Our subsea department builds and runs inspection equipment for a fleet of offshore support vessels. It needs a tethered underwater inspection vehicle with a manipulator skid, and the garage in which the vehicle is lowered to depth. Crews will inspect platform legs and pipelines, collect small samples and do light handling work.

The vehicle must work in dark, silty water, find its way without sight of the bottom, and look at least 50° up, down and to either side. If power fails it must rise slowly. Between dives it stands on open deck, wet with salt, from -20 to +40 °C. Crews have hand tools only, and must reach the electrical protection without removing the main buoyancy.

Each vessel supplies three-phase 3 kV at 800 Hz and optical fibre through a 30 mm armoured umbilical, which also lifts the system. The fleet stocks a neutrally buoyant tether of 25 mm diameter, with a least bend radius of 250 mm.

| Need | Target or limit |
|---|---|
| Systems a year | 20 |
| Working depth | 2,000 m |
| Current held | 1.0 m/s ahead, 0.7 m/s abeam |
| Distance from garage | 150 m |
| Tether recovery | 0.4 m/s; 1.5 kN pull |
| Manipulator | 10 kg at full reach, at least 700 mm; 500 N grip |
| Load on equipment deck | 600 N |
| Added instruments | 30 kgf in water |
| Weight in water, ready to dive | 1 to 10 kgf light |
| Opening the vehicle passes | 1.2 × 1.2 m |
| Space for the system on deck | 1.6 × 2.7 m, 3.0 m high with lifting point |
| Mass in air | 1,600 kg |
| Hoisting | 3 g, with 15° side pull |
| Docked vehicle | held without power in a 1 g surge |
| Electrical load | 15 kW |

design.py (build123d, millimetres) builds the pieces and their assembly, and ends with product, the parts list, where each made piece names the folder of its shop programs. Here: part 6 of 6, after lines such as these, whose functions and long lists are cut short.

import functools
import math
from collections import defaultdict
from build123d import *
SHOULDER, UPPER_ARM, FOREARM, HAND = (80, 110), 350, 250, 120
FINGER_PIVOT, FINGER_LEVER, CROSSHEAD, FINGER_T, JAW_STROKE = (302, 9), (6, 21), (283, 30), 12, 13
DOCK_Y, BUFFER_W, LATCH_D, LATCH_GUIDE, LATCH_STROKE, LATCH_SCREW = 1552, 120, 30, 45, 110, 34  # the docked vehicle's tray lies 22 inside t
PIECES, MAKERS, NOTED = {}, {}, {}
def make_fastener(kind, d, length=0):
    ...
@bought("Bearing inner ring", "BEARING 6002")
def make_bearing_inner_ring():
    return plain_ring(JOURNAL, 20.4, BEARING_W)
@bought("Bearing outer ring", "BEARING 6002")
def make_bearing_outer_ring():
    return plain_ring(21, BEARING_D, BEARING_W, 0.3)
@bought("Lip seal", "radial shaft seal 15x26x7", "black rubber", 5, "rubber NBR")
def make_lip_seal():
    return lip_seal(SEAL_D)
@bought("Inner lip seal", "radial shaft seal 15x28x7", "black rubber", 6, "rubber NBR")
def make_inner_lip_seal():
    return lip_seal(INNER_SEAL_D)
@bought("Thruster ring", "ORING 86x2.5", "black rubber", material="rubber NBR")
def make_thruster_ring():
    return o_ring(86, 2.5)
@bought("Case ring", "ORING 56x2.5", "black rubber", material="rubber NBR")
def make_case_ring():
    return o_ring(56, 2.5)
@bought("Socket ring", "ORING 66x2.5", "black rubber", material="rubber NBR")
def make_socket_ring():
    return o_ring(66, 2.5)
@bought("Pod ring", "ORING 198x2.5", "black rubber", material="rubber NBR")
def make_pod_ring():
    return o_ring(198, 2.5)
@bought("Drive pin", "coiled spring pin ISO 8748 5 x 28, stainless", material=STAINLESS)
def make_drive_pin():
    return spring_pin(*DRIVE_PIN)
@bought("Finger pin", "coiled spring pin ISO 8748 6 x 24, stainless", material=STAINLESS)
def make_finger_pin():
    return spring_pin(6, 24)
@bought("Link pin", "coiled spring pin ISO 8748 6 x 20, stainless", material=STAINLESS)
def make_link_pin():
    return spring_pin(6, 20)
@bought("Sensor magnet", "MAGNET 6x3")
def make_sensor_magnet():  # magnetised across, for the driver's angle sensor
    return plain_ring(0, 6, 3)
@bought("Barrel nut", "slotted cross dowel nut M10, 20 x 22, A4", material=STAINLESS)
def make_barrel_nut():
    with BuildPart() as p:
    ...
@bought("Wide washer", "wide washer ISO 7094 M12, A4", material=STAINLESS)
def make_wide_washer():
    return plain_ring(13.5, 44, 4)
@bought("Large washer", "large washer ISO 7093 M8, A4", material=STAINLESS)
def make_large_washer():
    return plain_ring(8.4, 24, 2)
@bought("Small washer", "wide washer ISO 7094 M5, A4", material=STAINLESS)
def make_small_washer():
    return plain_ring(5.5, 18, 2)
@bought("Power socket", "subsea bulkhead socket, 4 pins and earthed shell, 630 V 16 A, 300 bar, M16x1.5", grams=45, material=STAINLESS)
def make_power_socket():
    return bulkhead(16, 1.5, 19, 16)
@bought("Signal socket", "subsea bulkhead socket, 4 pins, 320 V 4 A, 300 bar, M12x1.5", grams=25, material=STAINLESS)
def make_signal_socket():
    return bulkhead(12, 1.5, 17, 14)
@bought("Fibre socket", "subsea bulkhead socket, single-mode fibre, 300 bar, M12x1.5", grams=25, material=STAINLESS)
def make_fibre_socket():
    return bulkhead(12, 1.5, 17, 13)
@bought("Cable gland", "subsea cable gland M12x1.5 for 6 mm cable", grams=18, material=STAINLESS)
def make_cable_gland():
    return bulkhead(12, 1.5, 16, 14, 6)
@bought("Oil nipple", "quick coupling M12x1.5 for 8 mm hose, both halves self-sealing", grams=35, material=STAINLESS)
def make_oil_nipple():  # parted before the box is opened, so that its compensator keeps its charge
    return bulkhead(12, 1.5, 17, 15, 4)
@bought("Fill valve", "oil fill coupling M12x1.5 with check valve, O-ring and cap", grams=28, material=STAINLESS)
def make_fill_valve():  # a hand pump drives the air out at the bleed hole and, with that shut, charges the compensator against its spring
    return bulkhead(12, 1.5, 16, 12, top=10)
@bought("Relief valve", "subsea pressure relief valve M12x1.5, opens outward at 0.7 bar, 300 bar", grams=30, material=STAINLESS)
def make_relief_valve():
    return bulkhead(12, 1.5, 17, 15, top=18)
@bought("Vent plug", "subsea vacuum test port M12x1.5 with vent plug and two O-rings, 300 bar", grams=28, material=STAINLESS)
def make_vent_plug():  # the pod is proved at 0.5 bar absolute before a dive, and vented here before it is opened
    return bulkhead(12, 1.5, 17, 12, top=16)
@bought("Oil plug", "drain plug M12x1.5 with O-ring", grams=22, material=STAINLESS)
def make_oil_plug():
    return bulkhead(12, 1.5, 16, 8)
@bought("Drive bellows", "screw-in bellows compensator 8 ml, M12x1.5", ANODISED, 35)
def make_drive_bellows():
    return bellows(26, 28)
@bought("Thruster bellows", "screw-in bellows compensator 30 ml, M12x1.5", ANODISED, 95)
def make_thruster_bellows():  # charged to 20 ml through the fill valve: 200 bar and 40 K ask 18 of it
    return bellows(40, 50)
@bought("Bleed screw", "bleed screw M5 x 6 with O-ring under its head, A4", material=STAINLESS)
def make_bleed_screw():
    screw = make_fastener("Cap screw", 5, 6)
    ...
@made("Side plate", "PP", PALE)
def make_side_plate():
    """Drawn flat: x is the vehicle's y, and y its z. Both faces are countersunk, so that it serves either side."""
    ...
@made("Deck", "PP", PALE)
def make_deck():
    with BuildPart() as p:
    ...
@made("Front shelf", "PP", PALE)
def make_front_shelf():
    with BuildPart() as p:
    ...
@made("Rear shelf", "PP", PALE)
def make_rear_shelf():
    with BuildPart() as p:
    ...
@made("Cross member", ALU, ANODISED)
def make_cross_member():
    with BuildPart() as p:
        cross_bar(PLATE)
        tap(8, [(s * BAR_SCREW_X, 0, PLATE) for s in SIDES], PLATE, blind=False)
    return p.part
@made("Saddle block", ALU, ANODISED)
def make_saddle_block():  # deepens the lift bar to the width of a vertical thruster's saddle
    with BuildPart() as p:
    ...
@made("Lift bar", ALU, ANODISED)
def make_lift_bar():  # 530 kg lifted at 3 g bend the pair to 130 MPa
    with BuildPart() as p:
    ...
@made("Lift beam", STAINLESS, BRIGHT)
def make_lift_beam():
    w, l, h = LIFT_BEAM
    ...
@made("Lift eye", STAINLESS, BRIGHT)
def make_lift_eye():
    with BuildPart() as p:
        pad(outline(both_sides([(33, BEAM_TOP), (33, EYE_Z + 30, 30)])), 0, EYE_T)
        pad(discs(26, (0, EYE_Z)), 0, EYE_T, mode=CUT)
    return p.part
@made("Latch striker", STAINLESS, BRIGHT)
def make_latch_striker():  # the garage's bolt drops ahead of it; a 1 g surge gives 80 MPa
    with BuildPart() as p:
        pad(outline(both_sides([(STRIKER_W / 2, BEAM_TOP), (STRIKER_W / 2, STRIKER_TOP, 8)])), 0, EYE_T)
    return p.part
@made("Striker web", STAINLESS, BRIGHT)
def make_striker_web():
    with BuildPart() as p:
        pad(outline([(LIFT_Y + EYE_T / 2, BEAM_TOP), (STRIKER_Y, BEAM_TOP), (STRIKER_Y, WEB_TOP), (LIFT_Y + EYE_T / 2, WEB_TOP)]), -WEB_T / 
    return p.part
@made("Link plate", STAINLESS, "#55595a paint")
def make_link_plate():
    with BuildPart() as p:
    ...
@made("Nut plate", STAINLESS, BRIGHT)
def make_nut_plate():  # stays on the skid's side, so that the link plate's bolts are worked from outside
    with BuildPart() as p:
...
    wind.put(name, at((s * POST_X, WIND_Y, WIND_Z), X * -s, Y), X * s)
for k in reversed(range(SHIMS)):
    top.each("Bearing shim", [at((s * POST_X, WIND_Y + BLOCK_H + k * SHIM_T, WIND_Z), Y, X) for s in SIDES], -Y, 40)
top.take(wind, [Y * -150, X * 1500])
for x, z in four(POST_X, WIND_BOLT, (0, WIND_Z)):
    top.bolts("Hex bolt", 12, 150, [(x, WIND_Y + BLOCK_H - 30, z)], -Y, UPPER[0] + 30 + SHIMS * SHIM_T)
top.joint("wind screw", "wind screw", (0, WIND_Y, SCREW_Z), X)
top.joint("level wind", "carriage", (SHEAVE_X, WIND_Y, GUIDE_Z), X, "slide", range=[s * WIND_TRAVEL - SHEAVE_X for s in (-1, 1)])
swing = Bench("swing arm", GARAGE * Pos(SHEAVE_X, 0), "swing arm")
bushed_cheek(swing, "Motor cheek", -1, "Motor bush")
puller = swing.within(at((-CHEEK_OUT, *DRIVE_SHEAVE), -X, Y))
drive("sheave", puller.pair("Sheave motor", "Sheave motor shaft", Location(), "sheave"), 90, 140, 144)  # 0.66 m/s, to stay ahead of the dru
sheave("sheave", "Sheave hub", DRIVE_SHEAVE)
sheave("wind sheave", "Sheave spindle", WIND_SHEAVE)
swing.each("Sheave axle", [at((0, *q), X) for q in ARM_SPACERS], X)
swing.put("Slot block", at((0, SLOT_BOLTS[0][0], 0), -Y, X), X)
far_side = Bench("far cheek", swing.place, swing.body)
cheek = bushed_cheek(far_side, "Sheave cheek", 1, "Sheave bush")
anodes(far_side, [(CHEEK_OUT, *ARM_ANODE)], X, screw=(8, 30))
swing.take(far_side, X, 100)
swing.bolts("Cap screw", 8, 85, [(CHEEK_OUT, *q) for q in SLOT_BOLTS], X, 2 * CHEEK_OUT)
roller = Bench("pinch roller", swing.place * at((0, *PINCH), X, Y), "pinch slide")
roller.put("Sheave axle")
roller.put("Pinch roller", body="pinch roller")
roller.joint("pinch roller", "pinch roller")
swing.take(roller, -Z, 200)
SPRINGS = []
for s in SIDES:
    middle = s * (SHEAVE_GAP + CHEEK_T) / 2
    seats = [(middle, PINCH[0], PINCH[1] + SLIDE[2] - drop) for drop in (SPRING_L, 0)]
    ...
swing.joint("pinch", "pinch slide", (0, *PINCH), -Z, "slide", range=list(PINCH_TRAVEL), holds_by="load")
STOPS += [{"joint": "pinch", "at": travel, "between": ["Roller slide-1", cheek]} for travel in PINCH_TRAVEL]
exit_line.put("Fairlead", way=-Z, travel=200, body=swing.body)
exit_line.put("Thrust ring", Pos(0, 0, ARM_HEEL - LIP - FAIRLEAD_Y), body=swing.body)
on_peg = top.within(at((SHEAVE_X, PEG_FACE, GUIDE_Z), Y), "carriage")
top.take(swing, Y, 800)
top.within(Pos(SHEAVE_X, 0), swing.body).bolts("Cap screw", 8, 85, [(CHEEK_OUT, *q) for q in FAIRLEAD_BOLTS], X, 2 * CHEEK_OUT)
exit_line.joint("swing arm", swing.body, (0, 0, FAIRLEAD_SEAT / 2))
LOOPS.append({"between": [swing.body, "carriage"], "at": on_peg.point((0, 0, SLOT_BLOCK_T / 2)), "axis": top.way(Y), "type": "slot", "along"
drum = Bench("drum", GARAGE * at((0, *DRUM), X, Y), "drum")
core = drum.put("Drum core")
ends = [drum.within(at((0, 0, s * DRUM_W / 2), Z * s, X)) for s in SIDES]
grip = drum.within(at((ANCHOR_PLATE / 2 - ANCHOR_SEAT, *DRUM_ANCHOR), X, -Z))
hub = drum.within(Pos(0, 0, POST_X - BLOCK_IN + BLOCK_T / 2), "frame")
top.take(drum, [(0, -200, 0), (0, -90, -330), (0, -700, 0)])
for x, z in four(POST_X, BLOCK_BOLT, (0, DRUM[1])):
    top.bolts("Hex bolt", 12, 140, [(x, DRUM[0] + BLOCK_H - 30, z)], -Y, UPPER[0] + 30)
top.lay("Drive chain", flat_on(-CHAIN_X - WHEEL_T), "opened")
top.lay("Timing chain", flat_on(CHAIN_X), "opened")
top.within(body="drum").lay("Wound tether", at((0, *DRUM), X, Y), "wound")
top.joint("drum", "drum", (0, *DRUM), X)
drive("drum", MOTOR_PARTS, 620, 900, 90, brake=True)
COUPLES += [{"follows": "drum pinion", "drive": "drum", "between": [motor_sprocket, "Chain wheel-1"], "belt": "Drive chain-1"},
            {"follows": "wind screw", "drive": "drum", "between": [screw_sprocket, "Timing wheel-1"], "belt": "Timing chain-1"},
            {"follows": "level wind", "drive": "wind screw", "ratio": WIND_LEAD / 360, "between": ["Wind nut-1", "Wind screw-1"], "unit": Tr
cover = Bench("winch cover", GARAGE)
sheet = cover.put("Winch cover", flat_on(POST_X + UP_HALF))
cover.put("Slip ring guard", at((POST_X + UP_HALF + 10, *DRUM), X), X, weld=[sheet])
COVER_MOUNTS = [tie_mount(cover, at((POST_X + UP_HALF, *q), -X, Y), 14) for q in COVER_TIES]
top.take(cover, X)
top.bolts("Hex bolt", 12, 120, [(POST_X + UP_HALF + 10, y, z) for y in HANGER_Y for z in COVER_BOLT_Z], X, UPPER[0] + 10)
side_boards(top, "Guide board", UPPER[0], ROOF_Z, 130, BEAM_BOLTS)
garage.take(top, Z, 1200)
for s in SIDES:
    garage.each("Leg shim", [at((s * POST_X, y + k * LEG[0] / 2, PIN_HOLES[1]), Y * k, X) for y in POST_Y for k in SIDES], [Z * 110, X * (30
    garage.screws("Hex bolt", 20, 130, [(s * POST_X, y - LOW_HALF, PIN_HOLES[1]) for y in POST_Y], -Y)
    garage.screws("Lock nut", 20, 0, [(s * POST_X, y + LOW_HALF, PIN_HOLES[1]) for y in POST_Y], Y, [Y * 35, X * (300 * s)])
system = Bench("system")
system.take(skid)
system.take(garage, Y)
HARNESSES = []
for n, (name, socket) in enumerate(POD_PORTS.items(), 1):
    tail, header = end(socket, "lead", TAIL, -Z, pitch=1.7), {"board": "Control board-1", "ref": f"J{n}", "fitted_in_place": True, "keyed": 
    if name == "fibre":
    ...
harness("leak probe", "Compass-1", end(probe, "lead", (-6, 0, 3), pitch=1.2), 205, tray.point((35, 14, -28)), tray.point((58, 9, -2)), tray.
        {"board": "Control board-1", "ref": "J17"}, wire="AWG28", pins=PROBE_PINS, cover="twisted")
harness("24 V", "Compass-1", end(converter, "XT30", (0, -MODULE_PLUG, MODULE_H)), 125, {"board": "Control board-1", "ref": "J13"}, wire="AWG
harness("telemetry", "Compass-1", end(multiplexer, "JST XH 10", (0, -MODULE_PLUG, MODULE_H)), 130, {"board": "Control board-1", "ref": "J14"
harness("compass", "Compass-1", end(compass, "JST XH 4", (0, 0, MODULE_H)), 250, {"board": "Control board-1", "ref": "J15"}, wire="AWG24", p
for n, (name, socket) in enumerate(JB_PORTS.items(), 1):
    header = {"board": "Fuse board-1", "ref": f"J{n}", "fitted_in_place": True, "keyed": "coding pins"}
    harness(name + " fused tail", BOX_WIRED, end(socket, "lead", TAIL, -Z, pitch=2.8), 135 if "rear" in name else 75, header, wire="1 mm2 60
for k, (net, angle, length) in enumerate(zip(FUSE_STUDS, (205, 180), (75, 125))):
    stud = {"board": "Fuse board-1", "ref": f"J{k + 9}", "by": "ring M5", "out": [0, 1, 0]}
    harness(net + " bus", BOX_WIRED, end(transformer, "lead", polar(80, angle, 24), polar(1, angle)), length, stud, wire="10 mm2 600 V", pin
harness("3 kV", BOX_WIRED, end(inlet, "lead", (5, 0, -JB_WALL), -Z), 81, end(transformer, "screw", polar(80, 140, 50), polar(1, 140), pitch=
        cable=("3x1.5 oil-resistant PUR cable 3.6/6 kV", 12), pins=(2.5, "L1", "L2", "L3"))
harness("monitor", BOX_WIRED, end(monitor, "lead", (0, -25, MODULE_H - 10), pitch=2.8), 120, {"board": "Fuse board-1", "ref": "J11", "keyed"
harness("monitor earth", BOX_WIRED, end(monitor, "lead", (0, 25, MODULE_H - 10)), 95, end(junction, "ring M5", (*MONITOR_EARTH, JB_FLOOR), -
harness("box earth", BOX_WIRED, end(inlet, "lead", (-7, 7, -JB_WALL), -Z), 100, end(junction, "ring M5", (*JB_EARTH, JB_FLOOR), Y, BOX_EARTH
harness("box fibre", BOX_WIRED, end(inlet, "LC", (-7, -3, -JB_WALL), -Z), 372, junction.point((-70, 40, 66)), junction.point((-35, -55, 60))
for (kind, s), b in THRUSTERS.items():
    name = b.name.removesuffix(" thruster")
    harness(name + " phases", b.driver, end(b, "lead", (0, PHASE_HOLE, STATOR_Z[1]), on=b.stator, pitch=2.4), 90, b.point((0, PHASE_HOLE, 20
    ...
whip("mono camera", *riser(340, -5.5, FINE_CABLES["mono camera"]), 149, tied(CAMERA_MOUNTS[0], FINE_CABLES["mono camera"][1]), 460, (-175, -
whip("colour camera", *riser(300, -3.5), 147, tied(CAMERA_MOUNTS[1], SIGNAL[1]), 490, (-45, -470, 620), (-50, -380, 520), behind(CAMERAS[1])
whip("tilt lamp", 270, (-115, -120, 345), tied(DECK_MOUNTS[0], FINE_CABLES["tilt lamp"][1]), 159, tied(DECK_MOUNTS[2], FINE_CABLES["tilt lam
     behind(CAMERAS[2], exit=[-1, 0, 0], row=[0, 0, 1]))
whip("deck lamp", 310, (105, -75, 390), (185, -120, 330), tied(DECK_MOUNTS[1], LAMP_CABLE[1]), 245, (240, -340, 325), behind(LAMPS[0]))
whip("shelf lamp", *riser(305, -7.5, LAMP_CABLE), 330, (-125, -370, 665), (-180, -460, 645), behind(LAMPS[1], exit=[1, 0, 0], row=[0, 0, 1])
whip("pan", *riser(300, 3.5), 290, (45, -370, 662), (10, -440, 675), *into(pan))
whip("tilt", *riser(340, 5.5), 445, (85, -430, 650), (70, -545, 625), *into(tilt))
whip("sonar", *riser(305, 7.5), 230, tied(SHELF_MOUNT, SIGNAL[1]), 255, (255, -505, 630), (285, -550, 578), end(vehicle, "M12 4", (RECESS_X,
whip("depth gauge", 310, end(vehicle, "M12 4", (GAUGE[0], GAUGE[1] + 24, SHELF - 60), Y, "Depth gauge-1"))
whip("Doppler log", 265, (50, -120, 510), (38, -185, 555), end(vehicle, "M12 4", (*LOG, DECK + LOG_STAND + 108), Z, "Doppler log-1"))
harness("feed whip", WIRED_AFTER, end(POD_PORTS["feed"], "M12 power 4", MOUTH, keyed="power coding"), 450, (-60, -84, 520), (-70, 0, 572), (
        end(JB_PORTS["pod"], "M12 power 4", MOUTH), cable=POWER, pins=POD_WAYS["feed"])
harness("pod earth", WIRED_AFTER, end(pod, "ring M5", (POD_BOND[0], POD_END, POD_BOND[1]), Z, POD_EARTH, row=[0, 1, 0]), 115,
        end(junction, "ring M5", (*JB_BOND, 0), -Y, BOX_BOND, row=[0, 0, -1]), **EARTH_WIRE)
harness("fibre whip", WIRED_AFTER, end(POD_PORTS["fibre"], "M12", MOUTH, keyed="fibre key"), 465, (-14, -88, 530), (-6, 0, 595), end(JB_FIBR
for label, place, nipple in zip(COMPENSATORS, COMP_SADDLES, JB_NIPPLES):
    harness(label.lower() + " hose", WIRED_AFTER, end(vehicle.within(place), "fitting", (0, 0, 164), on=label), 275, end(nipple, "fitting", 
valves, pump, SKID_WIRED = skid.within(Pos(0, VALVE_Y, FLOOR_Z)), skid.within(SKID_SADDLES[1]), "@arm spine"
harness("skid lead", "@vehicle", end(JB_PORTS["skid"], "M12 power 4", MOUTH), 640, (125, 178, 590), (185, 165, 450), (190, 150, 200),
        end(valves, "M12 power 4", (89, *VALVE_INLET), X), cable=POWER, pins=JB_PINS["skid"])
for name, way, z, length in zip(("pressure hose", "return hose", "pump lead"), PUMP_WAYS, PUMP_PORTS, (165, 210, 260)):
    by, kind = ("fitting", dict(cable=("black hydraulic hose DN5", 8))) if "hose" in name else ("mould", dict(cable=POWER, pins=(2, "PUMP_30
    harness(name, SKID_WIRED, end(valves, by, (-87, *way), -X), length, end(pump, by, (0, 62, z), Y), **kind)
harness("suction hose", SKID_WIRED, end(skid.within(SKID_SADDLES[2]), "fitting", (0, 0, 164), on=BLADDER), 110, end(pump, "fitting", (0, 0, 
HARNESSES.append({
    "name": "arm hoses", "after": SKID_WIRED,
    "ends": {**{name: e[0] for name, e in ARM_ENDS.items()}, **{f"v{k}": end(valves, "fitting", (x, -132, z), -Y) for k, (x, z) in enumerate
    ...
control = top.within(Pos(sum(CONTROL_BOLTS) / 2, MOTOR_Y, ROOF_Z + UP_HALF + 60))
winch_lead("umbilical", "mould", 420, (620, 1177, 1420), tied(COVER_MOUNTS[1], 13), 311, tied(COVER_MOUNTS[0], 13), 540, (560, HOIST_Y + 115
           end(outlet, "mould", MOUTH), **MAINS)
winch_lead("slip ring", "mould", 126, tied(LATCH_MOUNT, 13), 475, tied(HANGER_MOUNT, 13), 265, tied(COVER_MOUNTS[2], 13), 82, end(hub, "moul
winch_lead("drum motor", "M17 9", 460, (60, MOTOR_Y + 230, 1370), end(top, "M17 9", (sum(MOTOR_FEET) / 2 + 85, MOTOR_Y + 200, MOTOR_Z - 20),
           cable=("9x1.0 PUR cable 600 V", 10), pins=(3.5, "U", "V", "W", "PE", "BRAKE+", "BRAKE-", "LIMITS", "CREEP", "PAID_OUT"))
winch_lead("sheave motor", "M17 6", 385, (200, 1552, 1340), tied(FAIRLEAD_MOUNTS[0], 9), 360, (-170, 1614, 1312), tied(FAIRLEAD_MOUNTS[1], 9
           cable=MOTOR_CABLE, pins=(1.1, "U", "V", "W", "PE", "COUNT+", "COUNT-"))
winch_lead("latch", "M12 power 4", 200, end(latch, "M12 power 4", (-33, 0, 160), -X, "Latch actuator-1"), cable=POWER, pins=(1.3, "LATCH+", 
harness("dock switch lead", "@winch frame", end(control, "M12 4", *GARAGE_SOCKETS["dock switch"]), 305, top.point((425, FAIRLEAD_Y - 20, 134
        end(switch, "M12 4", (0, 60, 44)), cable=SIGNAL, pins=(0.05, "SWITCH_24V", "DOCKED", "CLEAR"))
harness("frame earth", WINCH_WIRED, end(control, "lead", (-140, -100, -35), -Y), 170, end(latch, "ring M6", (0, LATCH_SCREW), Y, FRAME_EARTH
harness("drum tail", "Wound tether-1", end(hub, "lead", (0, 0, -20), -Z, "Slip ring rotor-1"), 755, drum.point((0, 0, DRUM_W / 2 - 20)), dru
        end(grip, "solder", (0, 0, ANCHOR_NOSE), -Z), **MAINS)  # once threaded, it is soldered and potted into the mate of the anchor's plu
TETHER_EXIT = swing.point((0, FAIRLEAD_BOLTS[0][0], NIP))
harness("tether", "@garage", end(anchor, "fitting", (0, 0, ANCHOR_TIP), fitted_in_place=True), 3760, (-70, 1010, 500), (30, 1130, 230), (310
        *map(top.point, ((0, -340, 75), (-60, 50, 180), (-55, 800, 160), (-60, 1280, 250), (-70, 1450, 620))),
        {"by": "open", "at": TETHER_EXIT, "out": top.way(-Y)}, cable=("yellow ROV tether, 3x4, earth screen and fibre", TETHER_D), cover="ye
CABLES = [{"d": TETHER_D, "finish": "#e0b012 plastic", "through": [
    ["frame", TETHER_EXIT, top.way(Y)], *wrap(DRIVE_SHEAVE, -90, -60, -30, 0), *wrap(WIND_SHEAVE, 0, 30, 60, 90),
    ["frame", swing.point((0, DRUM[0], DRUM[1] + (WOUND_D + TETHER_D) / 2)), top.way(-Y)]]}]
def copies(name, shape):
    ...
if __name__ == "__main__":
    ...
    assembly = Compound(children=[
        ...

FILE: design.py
        *copies("Hatch gasket", make_hatch_gasket()),  # Hatch gasket
        *copies("Fuse hatch", make_fuse_hatch()),  # Fuse hatch
        *copies("Transformer", make_transformer()),  # Transformer
        *copies("Earth monitor", make_earth_monitor()),  # Earth monitor
        *copies("Tether anchor", make_tether_anchor()),  # Tether anchor
        *copies("Tether socket", make_tether_socket()),  # Tether socket
        *copies("Compensator", make_compensator()),  # Compensator
        *copies("Tie mount", make_tie_mount()),  # Tie mount
        *copies("Cable rail", make_cable_rail()),  # Cable rail
        *copies("Rail spacer", make_rail_spacer()),  # Rail spacer
        *copies("Port skid side", make_port_skid_side()),  # Port skid side
        *copies("Starboard skid side", make_starboard_skid_side()),  # Starboard skid side
        *copies("Arm spine", make_arm_spine()),  # Arm spine
        *copies("Skid floor", make_skid_floor()),  # Skid floor
        *copies("Box wall", make_box_wall()),  # Box wall
        *copies("Box bottom", make_box_bottom()),  # Box bottom
        *copies("Box rim", make_box_rim()),  # Box rim
        *copies("Skid float", make_skid_float()),  # Skid float
        *copies("Power pack", make_power_pack()),  # Power pack
        *copies("Valve pack", make_valve_pack()),  # Valve pack
        *copies("Arm base", make_arm_base()),  # Arm base
        *copies("Arm turret", make_arm_turret()),  # Arm turret
        *copies("Upper arm", make_upper_arm()),  # Upper arm
        *copies("Forearm plate", make_forearm_plate()),  # Forearm plate
        *copies("Slew anchor", make_slew_anchor()),  # Slew anchor
        *copies("Arm pin", make_arm_pin()),  # Arm pin
        *copies("Slew pin", make_slew_pin()),  # Slew pin
        *copies("Clevis pin", make_clevis_pin()),  # Clevis pin
        *copies("Yoke pin", make_yoke_pin()),  # Yoke pin
        *copies("Arm bush", make_arm_bush()),  # Arm bush
        *copies("Cylinder barrel", make_cylinder_barrel()),  # Cylinder barrel
        *copies("Cylinder rod", make_cylinder_rod()),  # Cylinder rod
        *copies("Shoulder barrel", make_shoulder_barrel()),  # Shoulder barrel
        *copies("Shoulder rod", make_shoulder_rod()),  # Shoulder rod
        *copies("Slew barrel", make_slew_barrel()),  # Slew barrel
        *copies("Slew rod", make_slew_rod()),  # Slew rod
        *copies("Wrist actuator", make_wrist_actuator()),  # Wrist actuator
        *copies("Wrist output", make_wrist_output()),  # Wrist output
        *copies("Jaw cylinder", make_jaw_cylinder()),  # Jaw cylinder
        *copies("Jaw rod", make_jaw_rod()),  # Jaw rod
        *copies("Jaw head", make_jaw_head()),  # Jaw head
        *copies("Crosshead", make_crosshead()),  # Crosshead
        *copies("Finger", make_finger()),  # Finger
        *copies("Jaw link", make_jaw_link()),  # Jaw link
        *copies("Lower sleeve", make_lower_sleeve()),  # Lower sleeve
        *copies("Upper sleeve", make_upper_sleeve()),  # Upper sleeve
        *copies("Fender sleeve", make_fender_sleeve()),  # Fender sleeve
        *copies("Front post", make_front_post()),  # Front post
        *copies("Rear post", make_rear_post()),  # Rear post
        *copies("Side rail", make_side_rail()),  # Side rail
        *copies("Floor rail", make_floor_rail()),  # Floor rail
        *copies("Guard rail", make_guard_rail()),  # Guard rail
        *copies("Trim float", make_trim_float()),  # Trim float
        *copies("Upper post", make_upper_post()),  # Upper post
        *copies("Leg shim", make_leg_shim()),  # Leg shim
        *copies("Top end rail", make_top_end_rail()),  # Top end rail
        *copies("Rail cap", make_rail_cap()),  # Rail cap
        *copies("Top side rail", make_top_side_rail()),  # Top side rail
        *copies("Lift rail", make_lift_rail()),  # Lift rail
        *copies("Latch rail", make_latch_rail()),  # Latch rail
        *copies("Fairlead rail", make_fairlead_rail()),  # Fairlead rail
        *copies("Motor rail", make_motor_rail()),  # Motor rail
        *copies("Roof brace", make_roof_brace()),  # Roof brace
        *copies("Rear roof brace", make_rear_roof_brace()),  # Rear roof brace
        *copies("Drum hanger", make_drum_hanger()),  # Drum hanger
        *copies("Wind hanger", make_wind_hanger()),  # Wind hanger
        *copies("Side beam", make_side_beam()),  # Side beam
        *copies("Frame anode", make_frame_anode()),  # Frame anode
        *copies("Gusset", make_gusset()),  # Gusset
        *copies("Lift lug", make_lift_lug()),  # Lift lug
        *copies("Lift pin", make_lift_pin()),  # Lift pin
        *copies("Pin washer", make_pin_washer()),  # Pin washer
        *copies("Socket barrel", make_socket_barrel()),  # Socket barrel
        *copies("Socket floor", make_socket_floor()),  # Socket floor
        *copies("Splice potting", make_splice_potting()),  # Splice potting
        *copies("Umbilical socket", make_umbilical_socket()),  # Umbilical socket
        *copies("Umbilical outlet", make_umbilical_outlet()),  # Umbilical outlet
        *copies("Latch guide", make_latch_guide()),  # Latch guide
        *copies("Latch actuator", make_latch_actuator()),  # Latch actuator
        *copies("Latch bolt", make_latch_bolt()),  # Latch bolt
        *copies("Post fender", make_post_fender()),  # Post fender
        *copies("Fender cuff", make_fender_cuff()),  # Fender cuff
        *copies("Fender collar", make_fender_collar()),  # Fender collar
        *copies("Lintel fender", make_lintel_fender()),  # Lintel fender
        *copies("Sill fender", make_sill_fender()),  # Sill fender
        *copies("Runner", make_runner()),  # Runner
        *copies("Bay kerb", make_bay_kerb()),  # Bay kerb
        *copies("Roof strip", make_roof_strip()),  # Roof strip
        *copies("Kick board", make_kick_board()),  # Kick board
        *copies("Guide board", make_guide_board()),  # Guide board
        *copies("Rear bumper", make_rear_bumper()),  # Rear bumper
        *copies("Dock buffer", make_dock_buffer()),  # Dock buffer
        *copies("Dock switch", make_dock_switch()),  # Dock switch
        *copies("Dock plunger", make_dock_plunger()),  # Dock plunger
        *copies("Winch cover", make_winch_cover()),  # Winch cover
        *copies("Slip ring guard", make_slip_ring_guard()),  # Slip ring guard
        *copies("Drum core", make_drum_core()),  # Drum core
        *copies("Drum flange", make_drum_flange()),  # Drum flange
        *copies("Anchor lug", make_anchor_lug()),  # Anchor lug
        *copies("Drum stub", make_drum_stub()),  # Drum stub
        *copies("Wound tether", make_wound_tether()),  # Wound tether
        *copies("Chain wheel", make_chain_wheel()),  # Chain wheel
        *copies("Timing wheel", make_timing_wheel()),  # Timing wheel
        *copies("Hub sprocket", make_hub_sprocket()),  # Hub sprocket
        *copies("Drive chain", make_drive_chain()),  # Drive chain
        *copies("Timing chain", make_timing_chain()),  # Timing chain
        *copies("Drum bearing", make_drum_bearing()),  # Drum bearing
        *copies("Wind bearing", make_wind_bearing()),  # Wind bearing
        *copies("Port wind bearing", make_port_wind_bearing()),  # Port wind bearing
        *copies("Bearing shim", make_bearing_shim()),  # Bearing shim
        *copies("Slip ring", make_slip_ring()),  # Slip ring
        *copies("Slip ring rotor", make_slip_ring_rotor()),  # Slip ring rotor
        *copies("Motor plate", make_motor_plate()),  # Motor plate
        *copies("Drum motor", make_drum_motor()),  # Drum motor
        *copies("Drum motor shaft", make_drum_motor_shaft()),  # Drum motor shaft
        *copies("Wind screw", make_wind_screw()),  # Wind screw
        *copies("Wind nut", make_wind_nut()),  # Wind nut
        *copies("Wind slider", make_wind_slider()),  # Wind slider
        *copies("Guide bar", make_guide_bar()),  # Guide bar
        *copies("Stop collar", make_stop_collar()),  # Stop collar
        *copies("Carriage plate", make_carriage_plate()),  # Carriage plate
        *copies("Peg block", make_peg_block()),  # Peg block
        *copies("Peg sleeve", make_peg_sleeve()),  # Peg sleeve
        *copies("Slot block", make_slot_block()),  # Slot block
        *copies("Fairlead hanger", make_fairlead_hanger()),  # Fairlead hanger
        *copies("Fairlead sleeve", make_fairlead_sleeve()),  # Fairlead sleeve
        *copies("Fairlead", make_fairlead()),  # Fairlead
        *copies("Thrust ring", make_thrust_ring()),  # Thrust ring
        *copies("Sheave cheek", make_sheave_cheek()),  # Sheave cheek
        *copies("Motor cheek", make_motor_cheek()),  # Motor cheek
        *copies("Sheave bush", make_sheave_bush()),  # Sheave bush
        *copies("Motor bush", make_motor_bush()),  # Motor bush
        *copies("Sheave half", make_sheave_half()),  # Sheave half
        *copies("Sheave lining", make_sheave_lining()),  # Sheave lining
        *copies("Sheave hub", make_sheave_hub()),  # Sheave hub
        *copies("Sheave spindle", make_sheave_spindle()),  # Sheave spindle
        *copies("Pinch roller", make_pinch_roller()),  # Pinch roller
        *copies("Roller slide", make_roller_slide()),  # Roller slide
        *copies("Pinch spring", make_pinch_spring()),  # Pinch spring
        *copies("Sheave axle", make_sheave_axle()),  # Sheave axle
        *copies("Sheave motor", make_sheave_motor()),  # Sheave motor
        *copies("Sheave motor shaft", make_sheave_motor_shaft()),  # Sheave motor shaft
        *copies("Garage box", make_garage_box()),  # Garage box
        *copies("Button screw M6x12", make_fastener("Button screw", 6, 12)),  # Button screw M6x12
        *copies("Cap screw M3x8", make_fastener("Cap screw", 3, 8)),  # Cap screw M3x8
        *copies("Cap screw M3x16", make_fastener("Cap screw", 3, 16)),  # Cap screw M3x16
        *copies("Cap screw M3x20", make_fastener("Cap screw", 3, 20)),  # Cap screw M3x20
        *copies("Cap screw M4x12", make_fastener("Cap screw", 4, 12)),  # Cap screw M4x12
        *copies("Cap screw M4x16", make_fastener("Cap screw", 4, 16)),  # Cap screw M4x16
        *copies("Cap screw M4x25", make_fastener("Cap screw", 4, 25)),  # Cap screw M4x25
        *copies("Cap screw M5x6", make_fastener("Cap screw", 5, 6)),  # Cap screw M5x6
        *copies("Cap screw M5x10", make_fastener("Cap screw", 5, 10)),  # Cap screw M5x10
        *copies("Cap screw M5x12", make_fastener("Cap screw", 5, 12)),  # Cap screw M5x12
        *copies("Cap screw M5x14", make_fastener("Cap screw", 5, 14)),  # Cap screw M5x14
        *copies("Cap screw M5x16", make_fastener("Cap screw", 5, 16)),  # Cap screw M5x16
        *copies("Cap screw M5x30", make_fastener("Cap screw", 5, 30)),  # Cap screw M5x30
        *copies("Cap screw M5x60", make_fastener("Cap screw", 5, 60)),  # Cap screw M5x60
        *copies("Cap screw M5x65", make_fastener("Cap screw", 5, 65)),  # Cap screw M5x65
        *copies("Cap screw M6x10", make_fastener("Cap screw", 6, 10)),  # Cap screw M6x10
        *copies("Cap screw M6x16", make_fastener("Cap screw", 6, 16)),  # Cap screw M6x16
        *copies("Cap screw M6x20", make_fastener("Cap screw", 6, 20)),  # Cap screw M6x20
        *copies("Cap screw M6x25", make_fastener("Cap screw", 6, 25)),  # Cap screw M6x25
        *copies("Cap screw M6x40", make_fastener("Cap screw", 6, 40)),  # Cap screw M6x40
        *copies("Cap screw M6x45", make_fastener("Cap screw", 6, 45)),  # Cap screw M6x45
        *copies("Cap screw M6x50", make_fastener("Cap screw", 6, 50)),  # Cap screw M6x50
        *copies("Cap screw M6x120", make_fastener("Cap screw", 6, 120)),  # Cap screw M6x120
        *copies("Cap screw M8x20", make_fastener("Cap screw", 8, 20)),  # Cap screw M8x20
        *copies("Cap screw M8x25", make_fastener("Cap screw", 8, 25)),  # Cap screw M8x25
        *copies("Cap screw M8x30", make_fastener("Cap screw", 8, 30)),  # Cap screw M8x30
        *copies("Cap screw M8x35", make_fastener("Cap screw", 8, 35)),  # Cap screw M8x35
        *copies("Cap screw M8x50", make_fastener("Cap screw", 8, 50)),  # Cap screw M8x50
        *copies("Cap screw M8x85", make_fastener("Cap screw", 8, 85)),  # Cap screw M8x85
        *copies("Cap screw M8x140", make_fastener("Cap screw", 8, 140)),  # Cap screw M8x140
        *copies("Hex bolt M6x45", make_fastener("Hex bolt", 6, 45)),  # Hex bolt M6x45
        *copies("Cap screw M10x75", make_fastener("Cap screw", 10, 75)),  # Cap screw M10x75
        *copies("Hex bolt M8x35", make_fastener("Hex bolt", 8, 35)),  # Hex bolt M8x35
        *copies("Hex bolt M10x25", make_fastener("Hex bolt", 10, 25)),  # Hex bolt M10x25
        *copies("Hex bolt M10x40", make_fastener("Hex bolt", 10, 40)),  # Hex bolt M10x40
        *copies("Hex bolt M10x65", make_fastener("Hex bolt", 10, 65)),  # Hex bolt M10x65
        *copies("Hex bolt M10x80", make_fastener("Hex bolt", 10, 80)),  # Hex bolt M10x80
        *copies("Hex bolt M10x100", make_fastener("Hex bolt", 10, 100)),  # Hex bolt M10x100
        *copies("Hex bolt M12x40", make_fastener("Hex bolt", 12, 40)),  # Hex bolt M12x40
        *copies("Hex bolt M12x110", make_fastener("Hex bolt", 12, 110)),  # Hex bolt M12x110
        *copies("Hex bolt M12x120", make_fastener("Hex bolt", 12, 120)),  # Hex bolt M12x120
        *copies("Hex bolt M12x130", make_fastener("Hex bolt", 12, 130)),  # Hex bolt M12x130
        *copies("Hex bolt M12x140", make_fastener("Hex bolt", 12, 140)),  # Hex bolt M12x140
        *copies("Hex bolt M12x150", make_fastener("Hex bolt", 12, 150)),  # Hex bolt M12x150
        *copies("Hex bolt M12x160", make_fastener("Hex bolt", 12, 160)),  # Hex bolt M12x160
        *copies("Hex bolt M12x180", make_fastener("Hex bolt", 12, 180)),  # Hex bolt M12x180
        *copies("Hex bolt M20x130", make_fastener("Hex bolt", 20, 130)),  # Hex bolt M20x130
        *copies("Lock nut M6", make_fastener("Lock nut", 6)),  # Lock nut M6
        *copies("Lock nut M8", make_fastener("Lock nut", 8)),  # Lock nut M8
        *copies("Lock nut M10", make_fastener("Lock nut", 10)),  # Lock nut M10
        *copies("Lock nut M12", make_fastener("Lock nut", 12)),  # Lock nut M12
        *copies("Lock nut M20", make_fastener("Lock nut", 20)),  # Lock nut M20
        *copies("Set screw M5x20", make_fastener("Set screw", 5, 20)),  # Set screw M5x20
        *copies("Set screw M8x16", make_fastener("Set screw", 8, 16)),  # Set screw M8x16
        *copies("Stud M12x330", make_fastener("Stud", 12, 330)),  # Stud M12x330
        *copies("Stud M12x740", make_fastener("Stud", 12, 740)),  # Stud M12x740
        *copies("Sunk screw M4x10", make_fastener("Sunk screw", 4, 10)),  # Sunk screw M4x10
        *copies("Sunk screw M4x16", make_fastener("Sunk screw", 4, 16)),  # Sunk screw M4x16
        *copies("Sunk screw M4x20", make_fastener("Sunk screw", 4, 20)),  # Sunk screw M4x20
        *copies("Sunk screw M5x30", make_fastener("Sunk screw", 5, 30)),  # Sunk screw M5x30
        *copies("Sunk screw M6x25", make_fastener("Sunk screw", 6, 25)),  # Sunk screw M6x25
        *copies("Sunk screw M6x35", make_fastener("Sunk screw", 6, 35)),  # Sunk screw M6x35
        *copies("Sunk screw M8x30", make_fastener("Sunk screw", 8, 30)),  # Sunk screw M8x30
        *copies("Sunk screw M8x35", make_fastener("Sunk screw", 8, 35)),  # Sunk screw M8x35
        *copies("Sunk screw M8x45", make_fastener("Sunk screw", 8, 45)),  # Sunk screw M8x45
        *copies("Sunk screw M8x55", make_fastener("Sunk screw", 8, 55)),  # Sunk screw M8x55
        *copies("Sunk screw M8x80", make_fastener("Sunk screw", 8, 80)),  # Sunk screw M8x80
        *copies("Sunk screw M10x40", make_fastener("Sunk screw", 10, 40)),  # Sunk screw M10x40
        *copies("Sunk screw M10x45", make_fastener("Sunk screw", 10, 45)),  # Sunk screw M10x45
        *copies("Sunk screw M10x70", make_fastener("Sunk screw", 10, 70)),  # Sunk screw M10x70
        *copies("Sunk screw M12x30", make_fastener("Sunk screw", 12, 30)),  # Sunk screw M12x30
        *copies("Sunk screw M12x80", make_fastener("Sunk screw", 12, 80)),  # Sunk screw M12x80
        *copies("Sunk screw M12x110", make_fastener("Sunk screw", 12, 110)),  # Sunk screw M12x110
        *copies("Sunk screw M12x130", make_fastener("Sunk screw", 12, 130)),  # Sunk screw M12x130
        *copies("Sunk screw M12x140", make_fastener("Sunk screw", 12, 140)),  # Sunk screw M12x140
        *copies("Sunk screw M12x150", make_fastener("Sunk screw", 12, 150)),  # Sunk screw M12x150
        *copies("Sunk screw M12x160", make_fastener("Sunk screw", 12, 160)),  # Sunk screw M12x160
        *copies("Thin nut M12", make_fastener("Thin nut", 12)),  # Thin nut M12
        *copies("Washer M12", make_fastener("Washer", 12)),  # Washer M12
    ])
    for name, entry in PIECES.items():
        if MAKERS[name]().threads and "bought" in entry:
            entry["threads"] = MAKERS[name]().threads
    SPIN = [b.name.replace("thruster", "propeller") for b in THRUSTERS.values()]
    product = {
        "name": "Inspection ROV with manipulator skid and garage",
        "yearly": 20,
        "pieces": {**PIECES, **FASTENERS},
        "bodies": BODIES, "joins": JOINS, "joints": JOINTS, "loops": LOOPS, "couples": COUPLES, "stops": STOPS, "springs": SPRINGS, "drives": DRIVES,
        "tools": [{"on": "Jaw head-1", "at": forearm.point((FOREARM + HAND - 20, 0)), "payload_kg": 10}],
        "balances": True,
        "harnesses": HARNESSES,
        "cables": CABLES,
        "order": system.steps,
        "show": [{"move": {"drum": 720, "sheave": 1020, "wind sheave": 1020, "pan": 35, "tilt": -25, "slew": -1, "shoulder": 14, "elbow": 0, **{name: 1080 for name in SPIN}}, "seconds": 1.3},
                 {"move": {"slew": -80, "pan": -30, "tilt": 35}, "seconds": 1.2},
                 {"move": {"slew": -80, "shoulder": 15, "elbow": -25, "jaw roll": 90, "jaw": JAW_STROKE}, "seconds": 0.8},
                 {"move": {"slew": -80, "jaw": 2}, "seconds": 0.5},
                 {"move": {"slew": -80, "shoulder": 20, "elbow": 20, "jaw roll": 0}, "seconds": 0.8},
                 {"move": {"slew": -1, "shoulder": 19, "elbow": -12, "pan": 45, "tilt": 30, "drum": 0, "sheave": 0, "wind sheave": 0, **{name: 0 for name in SPIN}}, "seconds": 1.3},
                 {"move": {"slew": -1, "jaw": JAW_STROKE, "latch": LATCH_STROKE}, "seconds": 0.6}],
        "carries": [{"on": ["Deck-1"], "newtons": 600}],
        "spec": {"grams": 1250000},
    }
